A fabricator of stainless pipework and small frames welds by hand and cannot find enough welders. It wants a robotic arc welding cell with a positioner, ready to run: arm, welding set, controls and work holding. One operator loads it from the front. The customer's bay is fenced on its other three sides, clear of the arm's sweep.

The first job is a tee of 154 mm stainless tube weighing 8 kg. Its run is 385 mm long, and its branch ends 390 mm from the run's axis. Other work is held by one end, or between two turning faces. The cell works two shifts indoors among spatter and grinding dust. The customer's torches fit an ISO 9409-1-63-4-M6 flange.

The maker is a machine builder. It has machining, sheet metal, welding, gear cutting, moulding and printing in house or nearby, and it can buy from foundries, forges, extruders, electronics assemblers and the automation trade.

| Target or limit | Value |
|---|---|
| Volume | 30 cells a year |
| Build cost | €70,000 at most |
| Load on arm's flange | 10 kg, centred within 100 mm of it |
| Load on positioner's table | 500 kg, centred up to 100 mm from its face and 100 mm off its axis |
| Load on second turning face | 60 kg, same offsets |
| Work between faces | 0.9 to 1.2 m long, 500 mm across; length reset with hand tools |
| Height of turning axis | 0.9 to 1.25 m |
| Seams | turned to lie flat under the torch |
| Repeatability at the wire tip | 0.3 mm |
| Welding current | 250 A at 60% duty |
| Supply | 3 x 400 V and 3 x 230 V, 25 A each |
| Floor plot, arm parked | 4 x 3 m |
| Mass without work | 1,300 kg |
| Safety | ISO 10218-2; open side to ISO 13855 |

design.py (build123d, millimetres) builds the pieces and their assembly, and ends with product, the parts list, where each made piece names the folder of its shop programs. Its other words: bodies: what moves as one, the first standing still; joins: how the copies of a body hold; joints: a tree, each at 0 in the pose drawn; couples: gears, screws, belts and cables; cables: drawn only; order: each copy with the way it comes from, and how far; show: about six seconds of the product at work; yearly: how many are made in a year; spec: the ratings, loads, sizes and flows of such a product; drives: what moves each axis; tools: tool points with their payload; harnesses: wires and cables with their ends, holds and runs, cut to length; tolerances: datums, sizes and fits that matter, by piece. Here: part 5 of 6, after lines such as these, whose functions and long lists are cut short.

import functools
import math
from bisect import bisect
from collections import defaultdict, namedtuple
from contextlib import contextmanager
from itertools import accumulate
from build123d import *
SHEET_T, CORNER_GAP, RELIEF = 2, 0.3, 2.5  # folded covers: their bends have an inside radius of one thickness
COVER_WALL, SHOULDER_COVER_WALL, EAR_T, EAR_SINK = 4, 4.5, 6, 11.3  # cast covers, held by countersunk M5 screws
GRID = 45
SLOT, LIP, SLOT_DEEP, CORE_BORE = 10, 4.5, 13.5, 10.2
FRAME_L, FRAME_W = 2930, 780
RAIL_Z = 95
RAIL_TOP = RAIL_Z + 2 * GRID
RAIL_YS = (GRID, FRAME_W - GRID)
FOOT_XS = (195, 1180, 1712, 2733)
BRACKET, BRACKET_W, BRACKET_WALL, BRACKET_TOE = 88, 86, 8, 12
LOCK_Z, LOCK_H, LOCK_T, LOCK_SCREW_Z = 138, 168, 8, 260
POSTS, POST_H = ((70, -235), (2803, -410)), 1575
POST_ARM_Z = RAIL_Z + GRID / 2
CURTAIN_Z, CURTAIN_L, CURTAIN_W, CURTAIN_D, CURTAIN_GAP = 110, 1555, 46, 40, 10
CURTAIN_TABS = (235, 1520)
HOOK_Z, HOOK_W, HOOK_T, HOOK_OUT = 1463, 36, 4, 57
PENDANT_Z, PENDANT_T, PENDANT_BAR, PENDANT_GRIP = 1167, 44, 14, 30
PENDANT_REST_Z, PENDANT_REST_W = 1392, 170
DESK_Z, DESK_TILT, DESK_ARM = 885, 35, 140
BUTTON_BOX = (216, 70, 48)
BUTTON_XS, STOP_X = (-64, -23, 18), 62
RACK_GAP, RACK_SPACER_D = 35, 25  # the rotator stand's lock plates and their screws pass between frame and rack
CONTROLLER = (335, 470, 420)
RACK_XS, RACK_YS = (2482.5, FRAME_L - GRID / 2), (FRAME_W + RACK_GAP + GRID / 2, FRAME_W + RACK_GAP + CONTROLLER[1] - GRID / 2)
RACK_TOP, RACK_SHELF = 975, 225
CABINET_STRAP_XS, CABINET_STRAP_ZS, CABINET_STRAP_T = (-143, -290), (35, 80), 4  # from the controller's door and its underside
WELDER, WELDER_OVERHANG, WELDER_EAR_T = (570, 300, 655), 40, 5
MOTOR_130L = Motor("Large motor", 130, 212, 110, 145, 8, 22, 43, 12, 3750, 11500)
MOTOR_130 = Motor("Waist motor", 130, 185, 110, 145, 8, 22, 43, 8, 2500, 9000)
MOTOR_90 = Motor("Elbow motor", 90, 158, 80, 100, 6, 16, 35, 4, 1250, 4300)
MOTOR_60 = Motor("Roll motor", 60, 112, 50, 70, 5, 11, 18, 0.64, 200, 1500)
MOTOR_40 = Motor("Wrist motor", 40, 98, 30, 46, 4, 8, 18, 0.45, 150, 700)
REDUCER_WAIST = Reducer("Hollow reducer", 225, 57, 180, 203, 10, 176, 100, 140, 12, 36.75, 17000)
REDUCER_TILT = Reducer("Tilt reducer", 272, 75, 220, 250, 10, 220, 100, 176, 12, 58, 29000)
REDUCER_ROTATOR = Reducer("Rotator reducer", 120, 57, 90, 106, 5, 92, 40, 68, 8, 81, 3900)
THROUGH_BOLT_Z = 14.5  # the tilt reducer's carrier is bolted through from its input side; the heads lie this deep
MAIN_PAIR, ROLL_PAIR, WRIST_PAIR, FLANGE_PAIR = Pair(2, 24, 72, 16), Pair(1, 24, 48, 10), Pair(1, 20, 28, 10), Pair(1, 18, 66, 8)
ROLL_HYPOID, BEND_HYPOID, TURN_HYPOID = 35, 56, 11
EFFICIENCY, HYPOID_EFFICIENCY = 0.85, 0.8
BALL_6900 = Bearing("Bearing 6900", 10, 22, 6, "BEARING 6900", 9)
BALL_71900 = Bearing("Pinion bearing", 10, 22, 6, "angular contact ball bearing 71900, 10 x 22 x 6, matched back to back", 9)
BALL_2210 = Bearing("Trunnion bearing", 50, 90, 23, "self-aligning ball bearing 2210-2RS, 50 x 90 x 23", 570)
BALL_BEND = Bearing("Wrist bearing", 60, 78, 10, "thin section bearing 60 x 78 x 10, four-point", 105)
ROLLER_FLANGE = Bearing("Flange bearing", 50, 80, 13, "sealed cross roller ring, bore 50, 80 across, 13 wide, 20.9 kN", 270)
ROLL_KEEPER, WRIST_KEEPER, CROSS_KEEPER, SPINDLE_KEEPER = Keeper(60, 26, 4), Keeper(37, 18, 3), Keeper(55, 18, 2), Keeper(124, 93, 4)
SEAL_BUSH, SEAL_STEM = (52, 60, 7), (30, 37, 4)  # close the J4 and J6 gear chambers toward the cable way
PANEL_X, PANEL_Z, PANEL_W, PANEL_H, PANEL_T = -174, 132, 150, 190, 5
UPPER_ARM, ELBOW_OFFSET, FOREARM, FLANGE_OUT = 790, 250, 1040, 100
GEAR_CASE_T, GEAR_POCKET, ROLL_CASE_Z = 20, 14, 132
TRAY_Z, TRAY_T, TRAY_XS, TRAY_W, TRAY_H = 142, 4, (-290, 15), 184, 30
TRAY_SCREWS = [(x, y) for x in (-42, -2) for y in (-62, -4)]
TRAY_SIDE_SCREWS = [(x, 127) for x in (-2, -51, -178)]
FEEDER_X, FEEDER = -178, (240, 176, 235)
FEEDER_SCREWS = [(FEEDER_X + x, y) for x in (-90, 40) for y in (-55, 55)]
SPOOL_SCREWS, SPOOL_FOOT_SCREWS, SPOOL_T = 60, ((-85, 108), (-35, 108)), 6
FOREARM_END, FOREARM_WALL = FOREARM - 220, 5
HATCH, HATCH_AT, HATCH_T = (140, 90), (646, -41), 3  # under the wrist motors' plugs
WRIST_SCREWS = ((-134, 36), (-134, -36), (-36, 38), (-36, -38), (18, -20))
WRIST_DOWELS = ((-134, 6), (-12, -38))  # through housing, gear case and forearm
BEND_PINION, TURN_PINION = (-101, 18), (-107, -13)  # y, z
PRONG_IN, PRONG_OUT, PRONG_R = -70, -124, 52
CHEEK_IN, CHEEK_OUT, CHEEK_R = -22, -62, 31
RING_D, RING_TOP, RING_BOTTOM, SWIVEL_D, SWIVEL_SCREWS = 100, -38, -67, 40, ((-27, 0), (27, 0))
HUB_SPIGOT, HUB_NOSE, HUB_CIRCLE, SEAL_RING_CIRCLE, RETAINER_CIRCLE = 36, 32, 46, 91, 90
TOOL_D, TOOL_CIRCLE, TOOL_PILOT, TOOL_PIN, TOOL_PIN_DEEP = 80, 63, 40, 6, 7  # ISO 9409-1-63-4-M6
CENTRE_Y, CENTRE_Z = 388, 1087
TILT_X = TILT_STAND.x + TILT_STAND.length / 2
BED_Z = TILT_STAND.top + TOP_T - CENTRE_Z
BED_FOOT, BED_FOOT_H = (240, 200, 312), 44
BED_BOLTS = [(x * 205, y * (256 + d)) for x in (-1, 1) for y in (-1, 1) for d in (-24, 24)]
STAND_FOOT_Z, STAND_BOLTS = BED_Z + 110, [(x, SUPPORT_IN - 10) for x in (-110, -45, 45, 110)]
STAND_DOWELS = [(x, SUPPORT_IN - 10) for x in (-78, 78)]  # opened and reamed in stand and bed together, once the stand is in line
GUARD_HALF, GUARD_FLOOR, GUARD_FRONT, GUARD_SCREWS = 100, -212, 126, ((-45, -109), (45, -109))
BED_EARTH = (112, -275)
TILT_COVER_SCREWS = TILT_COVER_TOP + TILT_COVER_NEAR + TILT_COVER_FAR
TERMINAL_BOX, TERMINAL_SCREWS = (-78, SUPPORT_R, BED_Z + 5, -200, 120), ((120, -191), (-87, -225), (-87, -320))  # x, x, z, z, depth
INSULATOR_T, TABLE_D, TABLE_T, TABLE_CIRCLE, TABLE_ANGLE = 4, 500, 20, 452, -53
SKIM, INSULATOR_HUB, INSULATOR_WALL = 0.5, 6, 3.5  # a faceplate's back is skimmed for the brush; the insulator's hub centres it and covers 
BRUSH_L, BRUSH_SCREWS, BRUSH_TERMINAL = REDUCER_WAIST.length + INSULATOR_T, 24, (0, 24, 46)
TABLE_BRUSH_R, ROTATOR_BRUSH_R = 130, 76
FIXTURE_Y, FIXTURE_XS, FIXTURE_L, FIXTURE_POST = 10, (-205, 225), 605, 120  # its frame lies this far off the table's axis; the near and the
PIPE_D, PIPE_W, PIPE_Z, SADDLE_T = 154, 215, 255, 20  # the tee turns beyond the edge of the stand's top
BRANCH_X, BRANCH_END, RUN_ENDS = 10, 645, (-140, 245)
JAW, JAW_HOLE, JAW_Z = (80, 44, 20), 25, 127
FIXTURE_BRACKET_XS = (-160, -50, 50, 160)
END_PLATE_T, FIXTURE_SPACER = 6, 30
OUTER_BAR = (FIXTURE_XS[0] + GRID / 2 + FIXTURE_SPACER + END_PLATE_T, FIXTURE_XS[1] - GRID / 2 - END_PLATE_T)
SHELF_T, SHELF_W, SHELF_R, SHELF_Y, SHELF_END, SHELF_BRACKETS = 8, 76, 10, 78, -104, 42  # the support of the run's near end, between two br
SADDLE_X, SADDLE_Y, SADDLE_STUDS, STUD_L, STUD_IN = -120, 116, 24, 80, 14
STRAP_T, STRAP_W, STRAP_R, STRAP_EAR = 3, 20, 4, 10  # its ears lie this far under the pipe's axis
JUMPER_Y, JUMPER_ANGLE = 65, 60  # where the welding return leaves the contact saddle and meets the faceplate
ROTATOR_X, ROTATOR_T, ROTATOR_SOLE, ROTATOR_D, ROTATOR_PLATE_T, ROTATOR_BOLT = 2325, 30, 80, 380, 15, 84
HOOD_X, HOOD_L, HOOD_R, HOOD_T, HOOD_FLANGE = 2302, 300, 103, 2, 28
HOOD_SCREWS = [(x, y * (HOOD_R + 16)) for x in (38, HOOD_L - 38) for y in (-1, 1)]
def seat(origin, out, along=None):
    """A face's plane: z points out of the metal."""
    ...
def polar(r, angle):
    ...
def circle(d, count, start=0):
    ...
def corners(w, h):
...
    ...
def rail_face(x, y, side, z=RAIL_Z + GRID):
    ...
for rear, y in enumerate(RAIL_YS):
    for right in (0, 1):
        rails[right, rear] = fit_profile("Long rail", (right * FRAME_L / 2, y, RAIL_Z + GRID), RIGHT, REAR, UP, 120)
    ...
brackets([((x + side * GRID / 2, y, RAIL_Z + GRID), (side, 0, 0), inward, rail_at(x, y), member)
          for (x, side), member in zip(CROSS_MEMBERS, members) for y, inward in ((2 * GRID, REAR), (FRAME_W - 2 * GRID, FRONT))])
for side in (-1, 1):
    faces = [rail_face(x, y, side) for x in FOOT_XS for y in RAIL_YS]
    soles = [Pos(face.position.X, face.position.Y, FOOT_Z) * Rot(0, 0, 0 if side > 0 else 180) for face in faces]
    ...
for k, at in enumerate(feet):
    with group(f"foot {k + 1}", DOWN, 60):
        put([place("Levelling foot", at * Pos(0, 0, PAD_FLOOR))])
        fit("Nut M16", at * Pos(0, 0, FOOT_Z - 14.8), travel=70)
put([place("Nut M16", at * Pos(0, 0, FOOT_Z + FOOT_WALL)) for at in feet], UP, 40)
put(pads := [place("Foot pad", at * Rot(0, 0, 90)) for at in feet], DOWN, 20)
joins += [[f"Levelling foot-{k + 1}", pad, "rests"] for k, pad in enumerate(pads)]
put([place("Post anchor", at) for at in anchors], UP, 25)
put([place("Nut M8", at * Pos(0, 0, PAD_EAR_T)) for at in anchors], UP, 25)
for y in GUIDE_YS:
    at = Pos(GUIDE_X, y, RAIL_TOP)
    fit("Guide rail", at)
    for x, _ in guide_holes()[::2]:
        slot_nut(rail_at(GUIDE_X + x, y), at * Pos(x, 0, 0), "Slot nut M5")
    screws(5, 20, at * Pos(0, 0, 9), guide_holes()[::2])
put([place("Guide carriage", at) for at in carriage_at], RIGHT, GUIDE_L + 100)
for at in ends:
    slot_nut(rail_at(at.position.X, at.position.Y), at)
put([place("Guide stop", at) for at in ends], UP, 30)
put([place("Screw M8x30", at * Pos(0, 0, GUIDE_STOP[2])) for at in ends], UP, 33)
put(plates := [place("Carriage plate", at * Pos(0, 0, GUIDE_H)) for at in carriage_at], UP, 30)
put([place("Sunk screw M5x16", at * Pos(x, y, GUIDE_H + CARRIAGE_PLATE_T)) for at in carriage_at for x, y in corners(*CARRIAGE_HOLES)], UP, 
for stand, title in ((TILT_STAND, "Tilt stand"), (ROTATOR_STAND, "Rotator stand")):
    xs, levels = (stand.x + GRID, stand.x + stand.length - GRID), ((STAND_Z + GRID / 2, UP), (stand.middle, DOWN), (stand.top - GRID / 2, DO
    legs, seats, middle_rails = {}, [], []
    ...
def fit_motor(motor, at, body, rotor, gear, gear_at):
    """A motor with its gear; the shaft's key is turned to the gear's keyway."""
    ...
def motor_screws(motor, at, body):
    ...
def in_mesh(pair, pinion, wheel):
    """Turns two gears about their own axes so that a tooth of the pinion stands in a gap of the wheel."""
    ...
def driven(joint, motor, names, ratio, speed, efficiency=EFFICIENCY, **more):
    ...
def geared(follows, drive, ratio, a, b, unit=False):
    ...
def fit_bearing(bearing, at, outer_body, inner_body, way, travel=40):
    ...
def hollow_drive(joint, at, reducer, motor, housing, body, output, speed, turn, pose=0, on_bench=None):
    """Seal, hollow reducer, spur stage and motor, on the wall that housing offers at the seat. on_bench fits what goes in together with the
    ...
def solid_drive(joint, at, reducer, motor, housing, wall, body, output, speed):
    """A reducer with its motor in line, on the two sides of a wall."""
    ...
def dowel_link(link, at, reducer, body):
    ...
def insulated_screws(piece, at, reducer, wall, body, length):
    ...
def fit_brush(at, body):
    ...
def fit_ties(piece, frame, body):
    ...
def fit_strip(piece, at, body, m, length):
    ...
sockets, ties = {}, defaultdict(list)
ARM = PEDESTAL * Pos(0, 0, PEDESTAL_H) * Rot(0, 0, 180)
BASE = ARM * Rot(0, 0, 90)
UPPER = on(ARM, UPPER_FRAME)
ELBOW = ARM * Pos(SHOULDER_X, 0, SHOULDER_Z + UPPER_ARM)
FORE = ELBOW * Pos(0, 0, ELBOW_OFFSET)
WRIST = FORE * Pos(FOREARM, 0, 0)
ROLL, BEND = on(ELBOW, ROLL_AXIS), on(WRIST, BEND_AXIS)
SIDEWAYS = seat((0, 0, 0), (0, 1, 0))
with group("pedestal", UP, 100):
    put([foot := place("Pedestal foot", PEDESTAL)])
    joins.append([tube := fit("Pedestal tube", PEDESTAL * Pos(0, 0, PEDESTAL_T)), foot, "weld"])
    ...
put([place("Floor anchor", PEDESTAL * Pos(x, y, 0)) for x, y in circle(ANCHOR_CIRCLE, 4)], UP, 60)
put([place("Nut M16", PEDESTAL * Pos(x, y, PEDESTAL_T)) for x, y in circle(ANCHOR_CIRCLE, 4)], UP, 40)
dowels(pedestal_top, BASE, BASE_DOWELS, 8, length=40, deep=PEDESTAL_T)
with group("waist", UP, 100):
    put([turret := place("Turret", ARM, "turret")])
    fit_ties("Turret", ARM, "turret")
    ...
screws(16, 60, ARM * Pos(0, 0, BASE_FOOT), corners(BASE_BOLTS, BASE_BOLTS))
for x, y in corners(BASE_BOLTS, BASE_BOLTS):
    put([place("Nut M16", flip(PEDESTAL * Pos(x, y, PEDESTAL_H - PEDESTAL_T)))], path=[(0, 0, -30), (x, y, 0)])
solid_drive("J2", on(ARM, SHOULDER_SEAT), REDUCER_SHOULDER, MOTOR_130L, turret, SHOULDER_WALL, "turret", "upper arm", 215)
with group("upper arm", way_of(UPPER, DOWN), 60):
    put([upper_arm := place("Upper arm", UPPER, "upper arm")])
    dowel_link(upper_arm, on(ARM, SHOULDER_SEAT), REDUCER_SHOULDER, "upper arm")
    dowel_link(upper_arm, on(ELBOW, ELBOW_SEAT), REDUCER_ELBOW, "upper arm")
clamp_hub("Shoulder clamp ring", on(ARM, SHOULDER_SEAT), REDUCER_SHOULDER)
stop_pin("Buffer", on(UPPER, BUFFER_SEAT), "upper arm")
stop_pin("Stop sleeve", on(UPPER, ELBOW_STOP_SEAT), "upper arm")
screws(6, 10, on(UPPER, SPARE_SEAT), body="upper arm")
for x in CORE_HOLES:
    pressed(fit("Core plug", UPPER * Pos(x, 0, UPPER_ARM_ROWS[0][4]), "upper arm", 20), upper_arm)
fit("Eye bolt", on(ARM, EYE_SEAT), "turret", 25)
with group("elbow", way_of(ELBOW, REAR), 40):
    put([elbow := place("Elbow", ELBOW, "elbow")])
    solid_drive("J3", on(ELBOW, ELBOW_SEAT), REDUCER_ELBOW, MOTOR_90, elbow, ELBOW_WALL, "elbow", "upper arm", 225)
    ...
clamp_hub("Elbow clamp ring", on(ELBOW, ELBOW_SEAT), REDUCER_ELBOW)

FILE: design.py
with group("wrist", ahead, 250):
    right, left = way_of(BEND), way_of(BEND, DOWN)
    put([housing := place("Wrist housing", WRIST, "forearm")])
    outer, inner = fit_bearing(BALL_BEND, BEND * Pos(0, 0, -PRONG_IN), "forearm", "wrist", left)
    seal_ring = fit("Seal ring", on(WRIST, PRONG_INSIDE), "forearm", 30)
    screws(4, 12, on(WRIST, PRONG_INSIDE, z=6), circle(SEAL_RING_CIRCLE, 4, 45), "forearm", sunk=True)
    pressed(fit("Wrist seal", flip(on(WRIST, PRONG_INSIDE), 6), "forearm", 20, left), seal_ring)
    with group("hub", left, 60):
        put([hub := place("Wrist hub", BEND, "wrist")])
        with group("cross shaft", right, 50):
            put([cross := place("Cross shaft", BEND, "J6 cross")])
            fit("Cross spacer", BEND * Pos(0, 0, CROSS_BEARINGS[0] + BALL_6900.width), "J6 cross", 40)
            for z, way in zip(CROSS_BEARINGS, (left, right)):
                rings = fit_bearing(BALL_6900, BEND * Pos(0, 0, z), "wrist", "J6 cross", way)
                pressed(rings[0], hub), pressed(rings[1], cross)
        pressed(cross_bevel := fit("Bevel gear", BEND * Pos(0, 0, -UPRIGHT_Y), "J6 cross", 30, left), cross)
    pressed(outer, housing), pressed(inner, hub)
    upright_at = WRIST * Pos(0, UPRIGHT_Y, 0)
    pinion_at, wheel_at = in_mesh(FLANGE_PAIR, upright_at, WRIST)
    with group("wrist body", left, 30):
        put([wrist_body := place("Wrist body", WRIST, "wrist")])
        with group("upright shaft", UP, 100):
            put([upright := place("Upright shaft", pinion_at, "J6 upright")])
            lower = fit_bearing(BALL_6900, upright_at * Pos(0, 0, UPRIGHT_FLOOR), "wrist", "J6 upright", UP)
            fit("Upright spacer", upright_at * Pos(0, 0, UPRIGHT_FLOOR + BALL_6900.width), "J6 upright", 40)
            upper = fit_bearing(BALL_6900, upright_at * Pos(0, 0, UPRIGHT_BEARINGS[1]), "wrist", "J6 upright", UP)
            for rings in (lower, upper):
                pressed(rings[0], wrist_body), pressed(rings[1], upright)
            pressed(upright_bevel := fit("Bevel gear", flip(upright_at), "J6 upright", 30, UP), upright)
        pressed(fit("Bore plug", upright_at * Pos(0, 0, CHEEK_R), "wrist", 20), wrist_body)
        with group("flange", DOWN, 60):
            put([tool_flange := place("Tool flange", WRIST, "flange")])
            dowels(tool_flange, flip(WRIST, -FLANGE_OUT), circle(TOOL_CIRCLE, 1), TOOL_PIN, "flange", 12, TOOL_PIN_DEEP)
            with group("retainer", UP, 50):
                put([retainer := place("Flange retainer", flip(WRIST, RING_BOTTOM), "wrist")])
                pressed(fit("Flange seal", WRIST * Pos(0, 0, RING_BOTTOM - 11), "wrist", 20, DOWN), retainer)
            rings = fit_bearing(ROLLER_FLANGE, WRIST * Pos(0, 0, RING_BOTTOM), "wrist", "flange", UP)
            pressed(rings[0], wrist_body), pressed(rings[1], tool_flange)
            pressed(flange_gear := fit("Flange gear", wheel_at, "flange", 30), tool_flange)
            pressed(fit("Stem seal", WRIST * Pos(0, 0, GEAR_Z + FLANGE_PAIR.width - SEAL_STEM[2]), "flange", 20), tool_flange)
        screws(4, 20, flip(WRIST, RING_BOTTOM - 11), circle(RETAINER_CIRCLE, 6), "wrist")
        for plane in BODY_PORTS:
            oil_plugs(6, on(WRIST, plane), body="wrist")
    fit("Bend ring shim", BEND * Pos(0, 0, HUB_BACK), "wrist", 60)
    bend_ring = fit("Bend ring gear", BEND, "wrist", 60)
    fit("Cross keeper", BEND * Pos(0, 0, WEB_BACK), "wrist", 50)
    screws(5, 40, BEND * Pos(0, 0, WEB_BACK + CROSS_KEEPER.t), HUB_SCREWS, "wrist", travel=75)
    pressed(turn_ring := fit("Turn ring gear", BEND, "J6 cross", 50), cross)
    case_at, trains = on(FORE, Plane.YZ.offset(FOREARM_END)), []
    back_at = case_at * Pos(0, 0, GEAR_CASE_T)
    for shaft_yz in (BEND_PINION, TURN_PINION):
        pressed(fit("Needle bearing", back_at * Pos(*shaft_yz, NEEDLE_DEPTH), "forearm", 170, astern), housing)
        fit("Wrist shim", back_at * Pos(*shaft_yz, PAIR_BACK), "forearm", 30, astern)
    with group("wrist pinions", astern, 210):
        put([place("Wrist keeper", back_at, "forearm")])
        for joint, piece, shaft_yz, motor_yz, turn in zip(("J5", "J6"), ("Bend hypoid pinion", "Turn hypoid pinion"), (BEND_PINION, TURN_PINION), WRIST_MOTORS, WRIST_MOTOR_TURNS):
            body, shaft_at, motor_at = joint + " pinion", back_at * Pos(*shaft_yz, -PINION_STUB), case_at * Pos(*motor_yz, 0) * Rot(0, 0, turn)
            pinion_at, wheel_at = in_mesh(WRIST_PAIR, motor_at * Pos(0, 0, MOTOR_40.reach - WRIST_PAIR.width), shaft_at)
            with group(body, ahead, 30):
                put([shaft := place(piece, shaft_at, body)])
                for k in (1, 2):
                    outer, inner = fit_bearing(BALL_71900, back_at * Pos(*shaft_yz, PAIR_BACK - k * BALL_71900.width), "forearm", body, astern)
                    pressed(outer, housing), pressed(inner, shaft)
            fit("Wrist collar", shaft_at * Pos(0, 0, WRIST_PAIR.width), body, 30, astern)
            pressed(wheel := fit("Wrist wheel", wheel_at, body, 30, astern), shaft)
            hinge(body, "forearm", body, shaft_at)
            trains.append((joint, shaft, wheel, motor_at, pinion_at))
    fit("Wrist cover", on(WRIST, PRONG_OUTSIDE), "forearm", 20)
    screws(4, 12, on(WRIST, PRONG_OUTSIDE, z=WRIST_COVER_T), WRIST_COVER_SCREWS, "forearm", sunk=True)
    oil_plugs(6, on(WRIST, PRONG_OUTSIDE, z=WRIST_COVER_T), WRIST_COVER_PORTS, "forearm")
    dowels(fit("Wrist gear case", case_at, "forearm", 30, astern), flip(case_at), mirrored(WRIST_DOWELS), 5, "forearm", 40, GEAR_CASE_T + 10, diamond=False)
    fit_strip("Wrist cable bracket", flip(case_at * Pos(WRIST_BRACKET_Y, 0, 0)), "forearm", 4, 10)
    for (joint, shaft, wheel, motor_at, pinion_at), ratio, speed in zip(trains, (BEND_HYPOID, TURN_HYPOID * FLANGE_PAIR.wheel / FLANGE_PAIR.pinion), (425, 625)):
        with group(joint + " motor", astern, 30):
            names, pinion = fit_motor(MOTOR_40, motor_at, "forearm", joint + " rotor", "Wrist pinion", pinion_at)
        motor_screws(MOTOR_40, motor_at, "forearm")
        driven(joint, MOTOR_40, names, ratio * WRIST_PAIR.wheel / WRIST_PAIR.pinion, speed, HYPOID_EFFICIENCY, **({"with": "J5"} if joint == "J6" else {}))
        trains[joint == "J6"] += (pinion,)
hinge("J6 upright", "wrist", "J6 upright", upright_at)
hinge("J6 cross", "wrist", "J6 cross", BEND)
geared("J5 pinion", "J5", BEND_HYPOID, trains[0][1], bend_ring, unit=True)
geared("J6 upright", "J6", -FLANGE_PAIR.wheel / FLANGE_PAIR.pinion, upright, flange_gear)
geared("J6 cross", "J6 upright", 1, cross_bevel, upright_bevel, unit=True)
geared("J6 pinion", "J6 cross", TURN_HYPOID, trains[1][1], turn_ring, unit=True)
for joint, _, wheel, _, _, pinion in trains:
    geared(joint + " rotor", joint + " pinion", -WRIST_PAIR.wheel / WRIST_PAIR.pinion, pinion, wheel)
for way in (1, -1):
    put([place("Screw M5x40", case_at * Pos(y, z, GEAR_CASE_T + 10), "forearm") for y, z in WRIST_SCREWS if z * way > 0], path=[[43 * v for v in ahead], (0, 0, 90 * way)])
fit("Torch swivel", WRIST, "wrist", 70)
screws(3, 6, WRIST * Pos(0, 0, RING_TOP + 2), SWIVEL_SCREWS, "wrist")
fit("Torch mount", WRIST, "flange", 20, DOWN)
screws(6, 20, flip(WRIST, -FLANGE_OUT - 12), circle(TOOL_CIRCLE, 4, 45), "flange", travel=80)
fit("Torch boot", WRIST, "flange", 60, DOWN)
put([place("Torch neck", WRIST, "flange"), place("Torch nozzle", WRIST, "flange")], DOWN, 30)

fit_ties("Upper arm", UPPER, "upper arm")
fit_strip("Elbow cable bracket", on(ELBOW, ELBOW_BRACKET_SEAT) * Rot(0, 0, -90), "elbow", 5, 10)
fit_strip("Tail cable bracket", on(ELBOW, BARREL_TAIL, TAIL_BRACKET_Y, 0, 4), "elbow", 4, 8)
panel_at = on(BASE, PANEL)
with group("connector panel", way_of(panel_at), 160):
    put([place("Connector panel", panel_at)])
    socket_at, board_at = panel_at * Pos(*SOCKET_AT, PANEL_T), flip(panel_at * Pos(*BOARD_AT, 0))
    fit("Panel socket", socket_at, travel=30)
    screws(4, 8, socket_at * Pos(0, 0, 4), corners(*SOCKET_HOLES))
    fit_strip("Base cable bracket", flip(panel_at * Pos(16, BASE_BRACKET_SCREWS[0][1], 0)), "frame", 4, 8)
    screws(4, 6, base_earth := flip(panel_at * Pos(*EARTH_AT, 0)))
    put([place("Standoff", board_at * Pos(x, y, 0)) for x, y in corners(*BOARD_HOLES)], way_of(board_at), 10)
    fit("Encoder board", board_at * Pos(0, 0, STANDOFF), travel=20)
    screws(3, 6, board_at * Pos(0, 0, STANDOFF + 1.6), corners(*BOARD_HOLES))
screws(6, 12, panel_at * Pos(0, 0, PANEL_T), PANEL_SCREWS)
fit("Socket hood", socket_at, travel=30)
for piece, at, holes, body, travel in (("Shoulder cover", on(ARM, SHOULDER_BACK), SHOULDER_COVER_SCREWS, "turret", 230), ("Elbow cover", on(ELBOW, ELBOW_FACE), ELBOW_COVER_SCREWS, "elbow", 190)):
    fit(piece, at, body, travel)
    screws(5, 16, at * Pos(0, 0, EAR_T), holes, body, sunk=True)
fit("Forearm hatch", on(FORE, HATCH_SEAT), "forearm", 20)
screws(4, 10, on(FORE, HATCH_SEAT, z=HATCH_T), HATCH_SCREWS, "forearm")
fit("Roll cover", ELBOW, "elbow", 210, DOWN)
screws(5, 16, on(ELBOW, ROLL_COVER_SEAT, z=ROLL_COVER_EAR), ROLL_COVER_SCREWS, "elbow", sunk=True)
feeder_at = ELBOW * Pos(FEEDER_X, 0, TRAY_Z + TRAY_T)
with group("feeder", UP, 300):
    put([place("Feeder case", feeder_at, "elbow"), place("Feeder drive", feeder_at, "elbow")])
    fit("Feeder tray", ELBOW, "elbow", 50, DOWN)
    screws(8, 12, flip(ELBOW, TRAY_Z), mirrored(FEEDER_SCREWS), "elbow")
    screws(6, 12, on(ELBOW, TRAY_SIDE), mirrored(TRAY_SIDE_SCREWS), "elbow")
screws(8, 16, on(ELBOW, TRAY_SEAT, z=TRAY_T), TRAY_SCREWS, "elbow")
fit("Spool bracket", ARM, "turret", 40)
screws(8, 16, on(ARM, TURRET_TOP, z=SPOOL_T), SPOOL_FOOT_SCREWS, "turret")
spool_at = on(ARM, SPOOL_SEAT)
put([place(piece, spool_at, "turret") for piece in ("Spool enclosure", "Spool union", "Wire spool")], way_of(spool_at), 40)
screws(8, 16, flip(spool_at, -SPOOL_T), SPOOL_HOLES, "turret")
hose_clips = [on(ARM, HOSE_BRACKET_SEAT, *HOSE_BRACKET_CLIP) * Rot(0, 0, -90), *[on(UPPER, plane) for plane in HOSE_SEATS]]
with group("hose bracket", way_of(hose_clips[0]), 30):
    put([place("Hose bracket", on(ARM, HOSE_BRACKET_SEAT), "turret")])
    fit("Hose clip", hose_clips[0], "turret", 20)
    screws(8, 16, hose_clips[0] * Pos(0, 0, CLIP_T), body="turret")
    fit("Nut M8", flip(hose_clips[0], -STRIP_T), "turret", 20)
screws(5, 12, on(ARM, HOSE_BRACKET_SEAT, z=STRIP_T), HOSE_BRACKET_SCREWS, "turret")
for at in hose_clips[1:]:
    fit("Hose clip", at, "upper arm", 20)
    screws(8, 12, at * Pos(0, 0, CLIP_T), body="upper arm")

# ---------------------------------------------------------------- positioner and fixture
TILT = Pos(TILT_X, CENTRE_Y, CENTRE_Z)
tilt_at, table_at = on(TILT, TILT_SEAT), on(TILT, TABLE_SEAT)
TABLE = table_at * Rot(0, 0, TABLE_ANGLE)
FIXTURE = TABLE * Pos(0, 0, BRUSH_L - SKIM + TABLE_T)
hinge("P1", "frame", "cradle", tilt_at, (-225, 45))
hinge("P2", "cradle", "table", table_at, (-240, 240))


def fit_cradle():
    with group("cradle", REAR, 40):
        put([cradle := place("Cradle", TILT, "cradle")])
        dowel_link(cradle, tilt_at, REDUCER_TILT, "cradle")
        fit_ties("Cradle", TILT, "cradle")
    screws(REDUCER_TILT.out_screw, 80, flip(tilt_at, THROUGH_BOLT_Z), mirrored(carrier_holes(REDUCER_TILT)), "cradle", travel=110)


bed = fit("Bed", TILT)
screws(16, 60, TILT * Pos(0, 0, BED_Z + BED_FOOT_H), BED_BOLTS)
hollow_drive("P1", tilt_at, REDUCER_TILT, MOTOR_130L, bed, "frame", "cradle", 120, 180, on_bench=fit_cradle)
fit_ties("Bed", TILT, "frame")
screws(5, 10, bed_earth := on(TILT, SUPPORT_FACE, *BED_EARTH))
trunnion = fit("Trunnion", on(TILT, TRUNNION_SEAT), "cradle", 20)
screws(10, 35, on(TILT, TRUNNION_SEAT, z=15), TRUNNION_SCREWS, "cradle")
TILT_AXIS = on(TILT, SIDEWAYS)
with group("trunnion stand", REAR, 100):  # it finds its place on the trunnion, and is shimmed, screwed and dowelled there
    put([stand := place("Trunnion stand", TILT)])
    outer, inner = fit_bearing(BALL_2210, TILT_AXIS * Pos(0, 0, TRUNNION_Y), "frame", "cradle", REAR, 50)
pressed(outer, stand), pressed(inner, trunnion)
fit("Stand shim", TILT * Pos(0, 0, STAND_FOOT_Z), travel=90, way=REAR)
screws(12, 40, TILT * Pos(0, 0, STAND_FOOT_Z + 22), STAND_BOLTS)
dowels(bed, TILT * Pos(0, 0, STAND_FOOT_Z + 22), STAND_DOWELS, 8, length=40, deep=40, diamond=False)
put([coupling := place("Coupling rotor", TILT_AXIS, "cradle"), place("Coupling stator", TILT_AXIS)], REAR, 160)
pressed(coupling, trunnion)
screws(6, 16, TILT_AXIS * Pos(0, 0, BED_OUT + 6), COUPLING_SCREW)
screws(8, 12, coupling_out := TILT_AXIS * Pos(*COUPLING_TERMINAL))
screws(8, 12, coupling_in := flip(TILT_AXIS, COUPLING_IN), body="cradle")
hollow_drive("P2", table_at, REDUCER_WAIST, MOTOR_130, "Cradle-1", "cradle", "table", 190, 180, TABLE_ANGLE)
fit_brush(table_brush := on(TILT, TABLE_BRUSH, y=TABLE_BRUSH_R), "cradle")
fit("Table insulator", TABLE * Pos(0, 0, REDUCER_WAIST.length), "table", 20)
fit("Table faceplate", TABLE * Pos(0, 0, BRUSH_L - SKIM), "table", 20)
insulated_screws("Table bush", TABLE, REDUCER_WAIST, INSULATOR_T - SKIM + TABLE_T, "table", 40)
table_terminal, *_ = screws(12, 16, FIXTURE, [polar(TABLE_CIRCLE / 2, a) for a in (JUMPER_ANGLE, 90, 150, 240, 330)], "table")
support_at = on(TILT, SUPPORT_FACE)
with group("terminal box", FRONT, 40):
    put([place("Terminal box", support_at)])
    tilt_sockets = [on(support_at, plane) for plane in TERMINAL_SOCKETS]
    for at in tilt_sockets:
        fit("Panel socket", at, travel=30)
        screws(4, 10, at * Pos(0, 0, 4), corners(*SOCKET_HOLES))
screws(5, 16, support_at * Pos(0, 0, 6), TERMINAL_SCREWS, sunk=True)
for at in tilt_sockets:
    fit("Socket hood", at, travel=30)
for piece, at, holes, travel in (("Brush guard", TILT, GUARD_SCREWS, 170), ("Cradle cover", on(TILT, CRADLE_REAR), CRADLE_COVER_SCREWS, 160)):
    fit(piece, at, "cradle", travel, LEFT)
    screws(5, 10, on(TILT, CRADLE_REAR, z=SHEET_T), holes, "cradle")
with group("tilt cover", FRONT, 240):
    put([tilt_cover := place("Tilt cover", support_at)])
    for piece, way, host in (("near side", RIGHT, tilt_cover), ("far side", LEFT, tilt_cover), ("duct", LEFT, "Tilt cover far side-1")):
        joins.append([fit("Tilt cover " + piece, support_at, travel=40, way=way), host, "weld"])
screws(5, 12, support_at * Pos(0, 0, SHEET_T), TILT_COVER_SCREWS)
fit("Terminal plate", on(support_at, TERMINAL_WINDOW), travel=20)
screws(5, 12, on(support_at, TERMINAL_WINDOW, z=SIDE_PLATE_T), SIDE_PLATE_SCREWS)
fit("Terminal lid", on(support_at, TERMINAL_WINDOW, z=SIDE_PLATE_T), travel=20)
screws(4, 6, on(support_at, TERMINAL_WINDOW, z=SIDE_PLATE_T + 2), LID_SCREWS)

JIG = FIXTURE * Pos(0, FIXTURE_Y, 0)
near_x, far_x, outer_z = *FIXTURE_XS, FIXTURE_L - GRID / 2
yokes = [JIG * Pos(BRANCH_X, 0, outer_z), JIG * Pos(far_x, 0, PIPE_Z) * Rot(0, -90, 0)]  # two posts, two jaws and a strap each, round the branch and round the run's far end
posts = []
with group("fixture", RIGHT, 40):
    base_bar = fit_profile("Fixture base bar", (near_x - GRID / 2, 0, GRID / 2), RIGHT, DOWN, DOWN, 40, JIG, "table")
    near_bar, far_bar = (fit_profile(piece, (x, 0, GRID), UP, RIGHT, UP, 40, JIG, "table") for piece, x in (("Fixture near bar", near_x), ("Fixture far bar", far_x)))
    screws(12, 55, flip(JIG, SLOT_DEEP), [(x, 0) for x in FIXTURE_XS], "table")
    fit_profile("Fixture cross bar", (OUTER_BAR[0], 0, outer_z), RIGHT, DOWN, UP, 60, JIG, "table")
    for x in (OUTER_BAR[0], OUTER_BAR[1] + END_PLATE_T):
        fit("End plate", on(JIG, seat((x, 0, outer_z), LEFT, UP)), "table", 70, way_of(JIG))
    fit("Fixture spacer", on(JIG, seat((SHELF_X, 0, outer_z), RIGHT)), "table", 70, way_of(JIG))
    for x, side, length in ((near_x, -1, 90), (far_x, 1, 55)):
        screws(12, length, on(JIG, seat((x + side * (GRID / 2 - SLOT_DEEP), 0, outer_z), (side, 0, 0))), body="table")
    fit("Contact saddle", JIG * Pos(far_x, PIPE_W, PIPE_Z) * Rot(0, 90, 0), "table", 30, way_of(JIG, REAR))
    for at, saddle in zip(yokes, ((), (0,))):
        posts += [(fit_profile("Fixture post", (x, GRID / 2, 0), REAR, RIGHT, REAR, 30, at, "table"), at, math.copysign(1, x)) for x in (-FIXTURE_POST, FIXTURE_POST)]
        screws(12, 70, flip(on(at, SIDEWAYS), -GRID / 2), [(x, 0) for x in (-FIXTURE_POST, *saddle, FIXTURE_POST)], "table")
    saddle_at = JIG * Pos(SADDLE_X, PIPE_W, PIPE_Z) * Rot(0, 90, 0)
    with group("saddle support", way_of(JIG, REAR), 60):
        put([place("Saddle support", JIG * Pos(0, 0, PIPE_Z), "table")])
        studs = [on(saddle_at, SIDEWAYS, x, 0, -PIPE_W) for x in (-SADDLE_STUDS, SADDLE_STUDS)]
        with group("saddle", way_of(JIG, REAR), 60):
            put([place("Saddle", saddle_at, "table")])
            put([place("Stud", at * Pos(0, 0, SADDLE_Y + STUD_IN), "table") for at in studs], way_of(JIG, FRONT), 20)
            put([place("Nut M8", at * Pos(0, 0, SHELF_Y), "table") for at in studs], way_of(JIG, FRONT), 40)
        put([place("Nut M8", flip(at, SHELF_Y - SHELF_T), "table") for at in studs], way_of(JIG, FRONT), 25)
    brackets([((SHELF_X, GRID / 2, PIPE_Z + side * SHELF_BRACKETS), LEFT, REAR, near_bar, "support") for side in (-1, 1)], "Small bracket", "table", JIG)
    places["Slot nut"][-2:] = [at * Rot(0, 0, 90) for at in places["Slot nut"][-2:]]
brackets([((x, GRID / 2, 0), REAR, UP, "faceplate", base_bar) for x in FIXTURE_BRACKET_XS], "Small bracket", "table", JIG)
places["Slot nut"][-4:] = [at * Rot(0, 0, 90) for at in places["Slot nut"][-4:]]
saddle_terminal, = screws(12, 16, saddle_face := on(places["Contact saddle"][0], SADDLE_TERMINAL), body="table")
for post, yoke, side in posts:  # a yoke's two thrust screws carry and centre its pipe
    hole = yoke * Pos(side * FIXTURE_POST, JAW_Z, GRID / 2)
    reach = math.hypot(FIXTURE_POST, PIPE_W - JAW_Z)
    turn = math.degrees(math.atan2(FIXTURE_POST, PIPE_W - JAW_Z) - math.asin(JAW_HOLE / reach))
    at = hole * Rot(0, 0, side * turn) * Pos(-side * JAW_HOLE, 0, 0)
    with group(f"jaw on {post}", way_of(at), 60):
        put([place("Jaw block", at, "table")])
        fit("Thrust screw", on(at, SIDEWAYS, 0, -JAW[2] / 2, math.sqrt(reach ** 2 - JAW_HOLE ** 2) - PIPE_D / 2), "table", 90)
    slot_nut(post, hole * Rot(0, 0, 90), body="table")
    screws(8, 30, hole * Pos(0, 0, JAW[2]), body="table")
fit("Tee", JIG * Pos(BRANCH_X, PIPE_W, PIPE_Z), "table", 200, way_of(JIG, REAR))
for at in yokes:
    fit("Strap", at * Pos(0, PIPE_W, 0), "table", 100, way_of(at, REAR))
    screws(12, 25, on(at, SIDEWAYS, z=PIPE_W - STRAP_EAR + STRAP_T), [(-FIXTURE_POST, 0), (FIXTURE_POST, 0)], "table")

# ---------------------------------------------------------------- rotator
ROTATOR = Pos(ROTATOR_X, CENTRE_Y, CENTRE_Z)
rotator_at = on(ROTATOR, ROTATOR_SEAT)

hinge("R1", "frame", "rotator", rotator_at, (-360, 360))
with group("rotator", UP, 60):
    put([rotator_body := place("Rotator body", ROTATOR)])
    solid_drive("R1", rotator_at, REDUCER_ROTATOR, MOTOR_90, rotator_body, ROTATOR_T, "frame", "rotator", 150)
    fit_brush(rotator_brush := on(ROTATOR, ROTATOR_BRUSH, y=ROTATOR_BRUSH_R), "frame")
screws(10, 30, ROTATOR * Pos(0, 0, ROTATOR_FLOOR + 20), ROTATOR_BOLTS)
fit_ties("Rotator stand top", places["Rotator stand top"][0], "frame")
fit("Rotator insulator", rotator_at * Pos(0, 0, REDUCER_ROTATOR.length), "rotator", 20)
fit("Rotator faceplate", rotator_at * Pos(0, 0, BRUSH_L - SKIM), "rotator", 20)
insulated_screws("Rotator bush", rotator_at, REDUCER_ROTATOR, INSULATOR_T - SKIM + ROTATOR_PLATE_T, "rotator", 35)

# ---------------------------------------------------------------- rack, posts and controls
RACK_LEVELS = ((RACK_TOP - GRID / 2,), (RACK_TOP - GRID / 2, RACK_SHELF - 1.5 * GRID))
BEARER_ZS = (RACK_SHELF - GRID / 2, RACK_TOP - 1.5 * GRID)
rack_rails = {}
with group("rack", REAR, 100):
    for (piece, z0), y, zs in zip((("Rack front post", RAIL_Z), ("Rack rear post", 0)), RACK_YS, RACK_LEVELS):
        fit(piece, Pos(RACK_XS[0], y, z0), way=REAR)
        for z in zs:
            rack_rails[y, z] = fit_profile("Rack rail", (RACK_XS[0] + GRID / 2, y, z), RIGHT, REAR, RIGHT, 60)
        fit(piece, Pos(RACK_XS[1], y, z0), way=RIGHT)
        for x, side in zip(RACK_XS, (-1, 1)):
            screws(12, 70, on(ORIGIN, Plane((x + side * GRID / 2, y, 0), x_dir=UP, z_dir=(side, 0, 0))), [(z, 0) for z in zs])
        if z0:
            rack_rails |= {(x, z): fit_profile("Rack rail", (x, y + GRID / 2, z), REAR, RIGHT, REAR, 60) for x in RACK_XS for z in BEARER_ZS}
        for x in RACK_XS:
            screws(12, 70, on(ORIGIN, Plane((x, y + (-1 if z0 else 1) * GRID / 2, 0), x_dir=UP, z_dir=FRONT if z0 else REAR)), [(z, 0) for z in BEARER_ZS])
for x, zs in zip(RACK_XS, ((-GRID / 2,), (-GRID / 2, GRID / 2))):  # the lock plates pass over the left post's spacer
    face = rail_face(x, RAIL_YS[1], 1)
    for z in zs:
        slot_nut(rail_at(x, FRAME_W), at := face * Pos(0, z, 0))
        fit("Rack spacer", at, travel=40, way=LEFT)
        screws(8, 90, at * Pos(0, 0, RACK_GAP + GRID))
frame_earth = rail_face(RACK_XS[1] - 75, RAIL_YS[1], 1, RAIL_TOP - GRID / 2)
slot_nut(rail_at(FRAME_L, FRAME_W), frame_earth)
earth_screw, = screws(8, 12, frame_earth)
WELDER_AT = Pos(RACK_XS[1] + WELDER_OVERHANG - WELDER[0] / 2, RACK_YS[0] + GRID / 2 + 2 + WELDER[1] / 2, RACK_SHELF)
CONTROLLER_AT = Pos(RACK_XS[1] + 8, sum(RACK_YS) / 2, RACK_TOP)
put([place(piece, WELDER_AT) for piece in ("Welder", "Welder base", "Welder top")], RIGHT, 650)
for x, ear in zip(RACK_XS, WELDER_EARS):
    slot_nut(rack_rails[x, BEARER_ZS[0]], WELDER_AT * Pos(*ear, 0) * Rot(0, 0, 90))
screws(8, 16, WELDER_AT * Pos(0, 0, WELDER_EAR_T), WELDER_EARS)
door = on(CONTROLLER_AT, seat((18, 0, 0), RIGHT))
put([place("Controller cabinet", CONTROLLER_AT), place("Controller door", CONTROLLER_AT), place("Controller switch", door * Pos(-150, 335, 0)), place("Controller stop", door * Pos(-40, 350, 0))], UP, 60)
for x in CABINET_STRAP_XS:
    fit("Cabinet strap", at := on(CONTROLLER_AT, CONTROLLER_SIDE, x), travel=20)
    slot_nut(rack_rails[RACK_YS[0], RACK_LEVELS[0][0]], at * Pos(0, -GRID / 2, 0))
    screws(8, 12, at * Pos(0, 0, CABINET_STRAP_T), [(0, z) for z in CABINET_STRAP_ZS])
    screws(8, 16, at * Pos(0, -GRID / 2, CABINET_STRAP_T))
hood_at = Pos(HOOD_X, CENTRE_Y, CENTRE_Z + ROTATOR_FLOOR)
fit("Rotator hood", hood_at, travel=180)
screws(8, 12, hood_at * Pos(0, 0, HOOD_T), HOOD_SCREWS)

curtains = []
skew = math.degrees(math.atan2(POSTS[1][1] - POSTS[0][1], POSTS[1][0] - POSTS[0][0]))
for (x, y), title, facing in zip(POSTS, ("Left", "Right"), (0, 180)):
    arm = fit_profile(title + " post arm", (x, y + GRID / 2, POST_ARM_Z), REAR, RIGHT, FRONT, 60)
    brackets([((x, 0, POST_ARM_Z + GRID / 2), FRONT, UP, arm, rail_at(x, 0))], "Small bracket")
    places["Slot nut"][-1] *= Rot(0, 0, 90)
    post = fit_profile("Post", (x, y, 0), UP, RIGHT, FRONT, 60)
    pressed(fit("Post cap", Pos(x, y, POST_H), travel=15), post)
    front = on(ORIGIN, seat((x, y - GRID / 2, 0), FRONT))
    screws(12, 70, front, [(0, POST_ARM_Z)])
    brackets([(Vector(x, y, 0) + Vector(way) * GRID / 2, way, UP, None, post) for way in (LEFT, RIGHT, FRONT)], "Floor bracket")
    anchors = [bracket_at * Pos(GRID, 0, 0) for bracket_at in places["Floor bracket"][-3:]]
    put([place("Post anchor", at) for at in anchors], UP, 90)
    put([place("Nut M8", at * Pos(0, 0, BRACKET_WALL)) for at in anchors], UP, 90)
    at = Pos(x, y, 0) * Rot(0, 0, facing) * Pos(GRID / 2 + CURTAIN_GAP, 0, 0)
    bar_at = at * Pos(0.5 - CURTAIN_GAP / 2, 0, CURTAIN_Z) * Rot(0, 0, skew) * Pos(CURTAIN_GAP / 2 - 0.5, 0, 0)
    put([place("Curtain bar", bar_at), place("Curtain window", bar_at), *[place("Curtain bracket", at * Pos(0, 0, z) * Rot(facing, 0, 0)) for z in CURTAIN_TABS]], way_of(at, RIGHT), 60)
    face = on(ORIGIN, Plane((x, y + GRID / 2, 0), x_dir=UP, z_dir=REAR))
    for z in CURTAIN_TABS:
        slot_nut(post, face * Pos(z, 0, 0))
    screws(8, 16, face * Pos(0, 0, 4), [(z, 0) for z in CURTAIN_TABS])
    curtains.append(bar_at)
POST_FRONT = Pos(x, y - GRID / 2, 0) * Rot(0, 0, -90)
for piece, z, hole, grip, length in (("Pendant hook", HOOK_Z, HOOK_SCREW_Z, HOOK_T, 16), ("Swivel joint", DESK_Z, -38, BRACKET_WALL, 20)):
    face = front * Pos(0, z + hole, 0) * Rot(0, 0, 90)
    fit(piece, POST_FRONT * Pos(0, 0, z), way=FRONT)
    slot_nut(post, face)
    screws(8, length, face * Pos(0, 0, grip))
fit("Pendant rest", rest_at := front * Pos(0, PENDANT_REST_Z, 0), travel=20)
slot_nut(post, rest_at * Rot(0, 0, 90))
screws(8, 12, rest_at * Pos(0, 0, REST_T))
desk_at = on(POST_FRONT * Pos(0, 0, DESK_Z), SWIVEL_FACE) * Rot(0, 0, 90)
fit("Desk arm", desk_at, travel=30)
fit("Desk plate", desk_at * Pos(0, 0, DESK_ARM), travel=20)
BOX_AT = desk_at * Pos(0, 0, DESK_ARM + LOCK_T + 2)
screws(12, 35, BOX_AT, sunk=True)
put([place("Button box", BOX_AT), place("Box stop", BOX_AT * Pos(STOP_X, 0, BUTTON_BOX[2])),
     *[place(colour + " button", BOX_AT * Pos(x, 0, BUTTON_BOX[2])) for colour, x in zip(("Red", "Amber", "Green"), BUTTON_XS)]], way_of(BOX_AT), 20)
screws(5, 16, flip(desk_at, DESK_ARM), DESK_SCREWS)
PENDANT_AT = front * Pos(0, PENDANT_Z, REST_OUT)
put([place("Pendant " + part, PENDANT_AT) for part in ("case", "screen", "keypad")] + [place("Pendant stop", PENDANT_AT * Pos(*PENDANT_KNOBS, PENDANT_T))], path=[(0, 0, 44), (0, -90, 0)])
joins.append(["Pendant case-1", "Pendant hook-1", "rests"])


def without_idle(steps):
    """The order of assembly; a profile that takes no nuts is put by itself."""
    out = []
    for step in steps:
        if "group" in step:
            step = step | {"steps": without_idle(step["steps"])}
        elif not step["put"]:
            continue
        elif out and "group" in out[-1] and len(out[-1]["steps"]) == 1:
            step = step | {"put": out.pop()["steps"][0]["put"]}
        out.append(step)
    return out


def copies(name, piece):
    return [at * piece for at in places[name]]


# ================================================================ wiring
# Supply rails
#   mains, 3 x 230 V to the controller and 3 x 400 V to the welder, each fused 25 A at the wall; PE to every motor, the arm's base, the positioner's bed and the frame
#   3 x 230 V: from the controller's nine amplifiers, behind two contactors that the stop circuit opens; U, V, W and PE to each motor
#     without end 15 A for J2 and P1, 10 A for J1 and P2, 5 A for J3 and R1, 1.6 A for J4, 1.2 A for J5 and J6, and 2.5 times that for 3 s;
#     the three large motor sizes give 0.8 N m an ampere, and take 210 V at 4500 rpm
#   24 V, 10 A (6.7 A used): from the controller, one switched pair fused 2 A to each brake (0.5 A, closed without current); also the curtain, the pendant and the button box
#   5 V, 1.4 A: from the controller to the nine encoders; in the arm through the encoder board's fuse, where a 3.6 V lithium cell keeps their turn counts
#   42 V, 4 A: from the welder to the feeder's motor and gas valve, in the hose package
#   welding circuit, 300 A at 60% and 350 A at 40%: welder, hose package, feeder, torch cable, arc, tee, contact saddle, jumper, faceplate, brush, table return, earth coupling, return cable, welder
#   shielding gas: from a cylinder outside the cell, through welder, hose package, the feeder's valve and the torch cable
# The stop buttons on pendant, box and controller and the curtain's two outputs lie in two monitored channels, which drop the contactors and, through the welder link, the arc.
harnesses = []
MOTOR_WIRES = {MOTOR_130L: (4, 15, "M23 6"), MOTOR_130: (2.5, 10, "M23 6"), MOTOR_90: (1.0, 5, "M17 6"), MOTOR_60: (0.25, 1.6, "Micro-Fit 2x3"), MOTOR_40: (0.25, 1.2, "Micro-Fit 2x3")}  # mm2, amps, plug
PHASES = (("U", "brown"), ("V", "black"), ("W", "grey"), ("PE", "green-yellow"), ("BK+", "red"), ("BK-", "blue"))
ENCODER_CORES = (("+5V_ENC", "red", 0.15), ("GND", "black", 0.15), ("{}_D+", "white", 0.02), ("{}_D-", "blue", 0.02), ("VBAT", "yellow", 0.01), ("SHIELD", "grey", 0))
SMALL_MOTOR_CABLE = {"kind": "6x0.25 robot cable, 600 V", "d": 5.6}
ENCODER_CABLE = {"kind": "6x0.14 screened robot cable in twisted pairs", "d": 5}
HEAVY_POLES, LIGHT_POLES, BRAKE_POLES, SIGNAL_POLES, EARTH_POLE = range(1, 9), range(9, 21), range(21, 38), range(38, 58), 58  # a socket's modules: 16 A, 10 A, 10 A, screened
EARTH_WIRE = ["PE", f"socket.{EARTH_POLE}", "earth.1", "4 mm2 flex green-yellow"]
WELDING_AMPS, WELDING_CABLE = 232, "rubber welding cable H01N2-D 50 mm2, flex"  # 300 A at 60% heats it as this would without end; it is rated 285 A in free air
ARM_AXES = ("J1", "J2", "J3", "J4", "J5", "J6")


def points(frame, *spots):
    return [spot_of(frame, spot) for spot in spots]


def end(copy, by, frame, spot, out, **more):
    return {"on": copy, "by": by, "at": spot_of(frame, spot), "out": way_of(frame, out)} | more


def hold(frame, spot, along, copy=None):
    return {"at": spot_of(frame, spot), "along": way_of(frame, Vector(along).normalized())} | ({"tie": copy} if copy else {})


def sleeved(*via, cover="braid"):
    return {"via": list(via), "cover": cover}


def on_mount(piece, radius, k=0):
    copy, at = ties[piece][k]
    return hold(at, (6.5, 0, TIE_H + radius), RIGHT, copy)


def motor_ends(joint, power_exit=None, encoder_exit=None, **more):
    (case, _, cap), at, motor = sockets[joint]
    power, encoder, out = motor_sockets(motor)
    plug = MOTOR_WIRES[motor][2]
    return {joint + " power": end(case if motor.frame > 60 else cap, plug, at, power, out, keyed="by axis label", **({"exit": power_exit} if power_exit else {}), **more),
            joint + " encoder": end(cap, "M12 8" if motor.frame > 60 else "JST PH 6", at, encoder, out, keyed="by axis label", **({"exit": encoder_exit} if encoder_exit else {}), **more)}


def motor_leads(joints_served):
    """Six poles of the socket for each motor. The small motors have a jacketed cable; the large ones single wires, since no cable of their size bears the twist."""
    wires, cables, (heavy, light, rest) = [], [], map(iter, (HEAVY_POLES, LIGHT_POLES, BRAKE_POLES))
    for joint in joints_served:
        size, amps, _ = MOTOR_WIRES[motor := sockets[joint][2]]
        cores = [[f"{joint}_{net}", str(next(heavy if amps >= 10 and pin < 5 else light if pin < 4 else rest)), str(pin), colour, amps if pin < 4 else 0.5 * (pin > 4)]
                 for pin, (net, colour) in enumerate(PHASES, 1)]
        if motor.frame <= 60:
            cables.append(SMALL_MOTOR_CABLE | {"from": "socket", "to": joint + " power", "cores": cores})
        else:
            wires += [[net, "socket." + pole, f"{joint} power.{pin}", f"{0.5 if 'BK' in net else size} mm2 flex {colour}", load] for net, pole, pin, colour, load in cores]
    return wires, cables


def encoder_cable(joint, source, first=1):
    return ENCODER_CABLE | {"from": source, "to": joint + " encoder", "cores": [[net.format(joint), str(first + k), str(k + 1), colour, amps] for k, (net, colour, amps) in enumerate(ENCODER_CORES)]}


def panel_end(socket, wall, at):
    return end(wall, f"heavy-duty {EARTH_POLE}", at, (0, 0, -14), DOWN, drawn=socket, amps=16, mm2=4, keyed="by coding pins")


def ring_end(copy, m, at, out):
    return end(copy, f"ring M{m}", at, (0, 0, 0), out, row=way_of(at))


def lug(copy, m, at, out):
    return ring_end(copy, m, at, out) | {"mm2": 50}


JACKET, JACKET_R = "sleeve", 9  # closed, of silicone on glass fibre: a second insulation that keeps spatter and hands off the wires outside the arm
BOARD_OUTPUT = ["+5V", "GND", *[f"{joint}_D{side}" for joint in ARM_AXES for side in "+-"], "BAT_SENSE", "SHIELD"]
arm_wires, arm_cables = motor_leads(ARM_AXES)
harnesses.append({
    "name": "Arm", "after": "Tail cable bracket-1",
    "ends": {"socket": panel_end("Panel socket-1", "Connector panel-1", socket_at), "earth": ring_end("Connector panel-1", 4, base_earth, RIGHT), "board": {"board": "Encoder board-1", "ref": "J7"},
             **{joint + " board": {"board": "Encoder board-1", "ref": joint, "keyed": "by length and axis label"} for joint in ARM_AXES},
             **motor_ends("J1"), **motor_ends("J2"), **motor_ends("J3", way_of(ELBOW, FRONT), way_of(ELBOW, LEFT)), **motor_ends("J4"),
             **motor_ends("J5", after="@J5 motor"), **motor_ends("J6", after="@J6 motor")},
    "holds": {"base": hold(BASE, (-44, -1, 120), RIGHT, "Base cable bracket-1"), "waist": on_mount("Turret", 12), "motor fork": hold(ARM, (0, 60, 640), (0, 1, -0.3)), "turret": on_mount("Turret", JACKET_R, 1),
              "shoulder": hold(ARM, (SHOULDER_BRACKET_X, LOOP_Y - STRIP_T - JACKET_R, SHOULDER_BRACKET_Z), (1, 0, 1.73), "Shoulder cable bracket-1"),
              "arm low": on_mount("Upper arm", JACKET_R), "arm high": on_mount("Upper arm", JACKET_R, 1),
              "elbow": hold(ELBOW, (184, LOOP_Y - STRIP_T - JACKET_R, 190), (1, 0, 1), "Elbow cable bracket-1"), "elbow fork": hold(ELBOW, (215, -88, 126), LEFT), "tail fork": hold(ELBOW, (85, -88, 126), LEFT),
              "tail": hold(ELBOW, (60, -15, ELBOW_OFFSET), RIGHT, "Tail cable bracket-1"),
              "forearm": hold(FORE, (602, -33, 0), RIGHT, "Wrist cable bracket-1") | {"after": "Wrist cable bracket-1"}},
    "runs": [["socket", 70, "earth"], sleeved("board", 85, "socket", cover="twisted"), sleeved("socket", 135, "base"), *[[joint + " board", length, "base"] for joint, length in zip(ARM_AXES, (125, 120, 125, 135, 130, 130))],
             ["base", 530, *points(BASE, (2, 0, 170), (0, 0, 260), (0, 0, 350), (0, 0, 460)), "waist"],  # loose, and tied with J1 in the middle of its range: 170 degrees each way
             sleeved("waist", 100, "motor fork"),
             sleeved("motor fork", 285, *points(ARM, (-20, 150, 580), (-70, 175, 490)), "J1 power"), ["motor fork", 225, *points(ARM, (-30, 125, 590), (-80, 125, 525)), "J1 encoder"],
             sleeved("motor fork", 185, *points(ARM, (-25, 125, 590)), "J2 power"), ["motor fork", 230, *points(ARM, (5, 170, 595)), "J2 encoder"],
             sleeved("waist", 380, *points(ARM, (14, -22, 618), (4, -52, 618), (0, -64, 570), (2, -68, 430)), "turret", 170, *points(ARM, (14, -195, 360), (45, -232, 356)), "shoulder", 620, "arm low", 210, "arm high", 590, "elbow",
                     315, *points(ELBOW, (235, -228, 228), (278, -180, 195), (268, -118, 140)), "elbow fork", 135, "tail fork", cover=JACKET),
             *[sleeved("elbow fork", length, *points(ELBOW, (165, -84, 98), (142, -62, 15), (158, -12, -24)), "J4 " + part, cover=JACKET) for part, length in (("power", 315), ("encoder", 350))],
             *[sleeved("tail fork", length, *points(ELBOW, (48, -80, 122), (28, -60, 112), (2, -52, 100), (-14, -30, 96), (-12, 10, 96)), "J3 " + part, cover=JACKET) for part, length in (("power", 255), ("encoder", 320))],
             sleeved("tail fork", 240, *points(ELBOW, (35, -86, 165), (5, -60, 215), (15, -25, 248)), "tail", cover=JACKET),
             ["tail", 585, *points(FORE, (150, -14, 0), (280, -15, 0)), "forearm"],
             *[run for joint in ("J5", "J6") for run in (sleeved("forearm", 140, joint + " power"), ["forearm", 140, joint + " encoder"])]],
    "wires": arm_wires + [EARTH_WIRE] + [[net, f"board.{pin}", f"socket.{SIGNAL_POLES[pin - 1]}", "AWG22 " + ("red" if pin == 1 else "black" if pin == 2 else "white"), 0.9 if pin < 3 else 0.02] for pin, net in enumerate(BOARD_OUTPUT, 1)],
    "cables": arm_cables + [encoder_cable(joint, joint + " board") for joint in ARM_AXES]})


def support(*spots):
    """Points on the tilt drive's side: x, how far out from the support, z."""
    return points(TILT, *[(x, -BED_OUT - out, z) for x, out, z in spots])


harnesses.append({
    "name": "Positioner", "after": "Return brush-1",
    "ends": {"socket": panel_end("Panel socket-2", "Terminal box-1", tilt_sockets[0]), "signals": panel_end("Panel socket-3", "Terminal box-1", tilt_sockets[1]), "earth": ring_end("Bed-1", 5, bed_earth, LEFT),
             **motor_ends("P1"), **motor_ends("P2", RIGHT)},
    "holds": {"box fork": hold(TILT, (-45, -BED_OUT - 45, -205), (-1, 0, 2)), "cover fork": hold(TILT, (-86, -BED_OUT - 36, -125), UP), "support": on_mount("Bed", 6),
              "cradle": on_mount("Cradle", 6)},
    "runs": [sleeved("socket", 180, *support((20, 55, -290)), "box fork", 95, "cover fork", 95, "support"), ["signals", 90, "box fork"],
             sleeved("cover fork", 295, *support((-88, 98, -60), (-80, 104, 20), (-35, 130, 55)), "P1 power"), ["cover fork", 320, *support((-88, 98, -60), (-75, 108, 10), (-40, 170, 35)), "P1 encoder"],
             ["support", 635, *support((-78, 40, 15), (-52, 110, 30), (-22, 150, 18), (0, 110, 0), (0, 0, 0), (0, -130, 0)), "cradle"],  # loose, and tied with P1 in the middle of its range: 135 degrees each way
             sleeved("cradle", 140, "P2 power"), ["cradle", 245, *points(TILT, (-10, -25, -55), (-80, 0, -72), (-132, 0, -45)), "P2 encoder"], ["socket", 165, "earth"]],
    "wires": motor_leads(("P1", "P2"))[0] + [EARTH_WIRE],
    "cables": [encoder_cable(joint, "signals", SIGNAL_POLES[len(ENCODER_CORES) * k]) for k, joint in enumerate(("P1", "P2"))]})


def gland(k):
    x, z = CONTROLLER_GLANDS[k]
    return end("Controller cabinet-1", "lead", CONTROLLER_AT, (x, CONTROLLER[1] / 2 + 18, z), REAR)


def down_the_rack(k):
    """From a gland of the controller to the floor behind the rack, and off to the left."""
    x, y, z = gland(k)["at"]
    return [(x, y + 130, z - 110), (x, y + 130, 220), (x - 70, y + 130 + 14 * k, 40)]


def to_the_front(k):
    """Along the floor, under the rack and the frame."""
    lane = FOOT_XS[-1] + 40 + 14 * k
    return [*down_the_rack(k)[:2], (lane, 1330, 40), (lane, 1150, 6), (lane, 560, 6), (lane, -100, 6)]


def hood_end(socket, hood, at):
    return end(socket, f"heavy-duty {EARTH_POLE}", on(at, HOOD_GLAND), (0, 0, 16), UP, drawn=hood, amps=16)


def welder_lead(name):
    return end("Welder-1", "lead", on(WELDER_AT, WELDER_GLANDS[name]), (0, 0, 18), UP)


def to_the_wall(x):
    return {"by": "open", "at": [x, 1800, 10], "out": list(FRONT)}


def outer_cable(name, kind, d, amps, source, target, via, holds=None, **more):
    """via begins with a free length."""
    harnesses.append({"name": name, "ends": {"from": source, "to": target}, "holds": holds or {}, "runs": [["from", *[list(spot) if isinstance(spot, tuple) else spot for spot in via], "to"]],
                      "cables": [{"kind": kind, "d": d, "from": "from", "to": "to"} | ({"amps": amps} if amps else {})]} | more)


def along_tray(x, d):
    """From the floor behind the positioner's stand up into its tray, along it and out beside its front flange; x from the tray's left side."""
    z = SHEET_T + d / 2 + 0.5
    return points(tray_at, (x + 260, 1330, -530), (x + 40, 1060, -380), (x, 930, -90), (x, 790, z + 2), (x, 640, z), (x, 260, z), (x + 25, 130, z), (x / 2 + 150, 10, z + 12), (x / 2 + 160, -70, 50))

def coil(count):
    """Spare cable, hung from the desk's arm."""
    x, y = POSTS[1][0] + 52, POSTS[1][1] - 85
    turn = ((0, -15, 975), (46, -12, 900), (36, 0, 800), (0, 10, 782), (-14, 14, 830), (-12, 4, 930))
    return [(x + u * (1 + 0.25 * k) + 7 * k, y + v + 11 * k, z + 3 * k) for k in range(count) for u, v, z in turn]


outer_cable("Arm supply", "screened hybrid servo cable, ready-made", 20, 15, gland(0), hood_end("Panel socket-1", "Socket hood-1", socket_at),
            [2600, *down_the_rack(0), (2300, 1560, 12), (1900, 1640, 12), (1720, 1600, 90), (1660, 1520, 380)])
outer_cable("Positioner supply", "screened servo power cable, ready-made", 16, 15, gland(1), hood_end("Panel socket-2", "Socket hood-2", tilt_sockets[0]),
            [5325, *down_the_rack(1), (2300, 1640, 10), (1800, 1760, 10), (1150, 1640, 10), *along_tray(66, 16), (670, -130, 680), (640, -135, 770)])
outer_cable("Positioner signals", "screened encoder cable in twisted pairs, ready-made", 10, 0.3, gland(12), hood_end("Panel socket-3", "Socket hood-3", tilt_sockets[1]),
            [5620, *down_the_rack(12), (2300, 1720, 6), (1800, 1800, 6), (1100, 1670, 6), *along_tray(36, 10), (600, -120, 690), (570, -135, 810)])
outer_cable("Welding return", WELDING_CABLE, 14, WELDING_AMPS, welder_lead("return"), lug("Coupling stator-1", 8, coupling_out, REAR),
            [2795, (2230, 975, 400), (2100, 965, 60), (1800, 960, 10), (1250, 960, 10), (960, 900, 40), (830, 830, 300), (817, 805, 740), (817, 785, 930)])
outer_cable("Table return", WELDING_CABLE, 14, WELDING_AMPS, lug(coupling, 8, coupling_in, FRONT) | {"after": coupling}, lug("Return brush-1", 8, table_brush * Pos(*BRUSH_TERMINAL), LEFT),
            [330, *points(TILT, (2, 190, -95), (40, 180, -150), (108, 130, -160))], after="Return brush-1")
outer_cable("Work jumper", WELDING_CABLE, 14, WELDING_AMPS, lug(saddle_terminal, 12, saddle_face, RIGHT), lug(table_terminal, 12, FIXTURE * Pos(*polar(TABLE_CIRCLE / 2, JUMPER_ANGLE), 0), FRONT),
            [350, *points(FIXTURE, (185, 72, 160), (140, 75, 85), (115, 100, 25))])
outer_cable("Rotator return", WELDING_CABLE, 14, WELDING_AMPS, welder_lead("rotator return"),
            lug("Return brush-2", 8, rotator_brush * Pos(*BRUSH_TERMINAL), LEFT), [740, (2275, 908, 620), (2300, 885, 790), (2325, 850, 980), (2330, 770, 1045), "stand", 335, (2312, 570, 1100), (2290, 510, 1170)],
            {"stand": on_mount("Rotator stand top", 7)})
outer_cable("Welder link", "screened control cable 12x0.5, ready-made", 10, 0.5, gland(9), welder_lead("link"), [1150, (2720, 1490, 1080), (2900, 1440, 800), (3060, 1230, 600), (3040, 1100, 545)])
outer_cable("Controller mains", "rubber mains cable 4x6, ready-made", 17, 20, gland(11), to_the_wall(2830), [1510, (2795, 1530, 1020), (2810, 1545, 300), (2825, 1630, 30)])
outer_cable("Welder mains", "rubber mains cable 4x6, ready-made", 17, 25, welder_lead("mains"), to_the_wall(2900), [1250, (3100, 1100, 570), (3170, 1230, 330), (3060, 1440, 60), (2920, 1640, 12)])
outer_cable("Shielding gas", "PU hose 10x6", 10, 0, welder_lead("gas"), to_the_wall(3050), [1000, (3050, 1140, 440), (3080, 1260, 200), (3090, 1480, 20), (3055, 1660, 8)])
harnesses.append({"name": "Frame earth", "ends": {"from": gland(10), "to": ring_end(earth_screw, 8, frame_earth, FRONT)},
                  "runs": [["from", 2025, [2750, 1480, 1020], [2750, 1480, 220], [2800, 1330, 20], [2825, 1000, 6], [2832, 820, 30], "to"]],
                  "wires": [["PE", "from.1", "to.1", "10 mm2 flex green-yellow"]]})
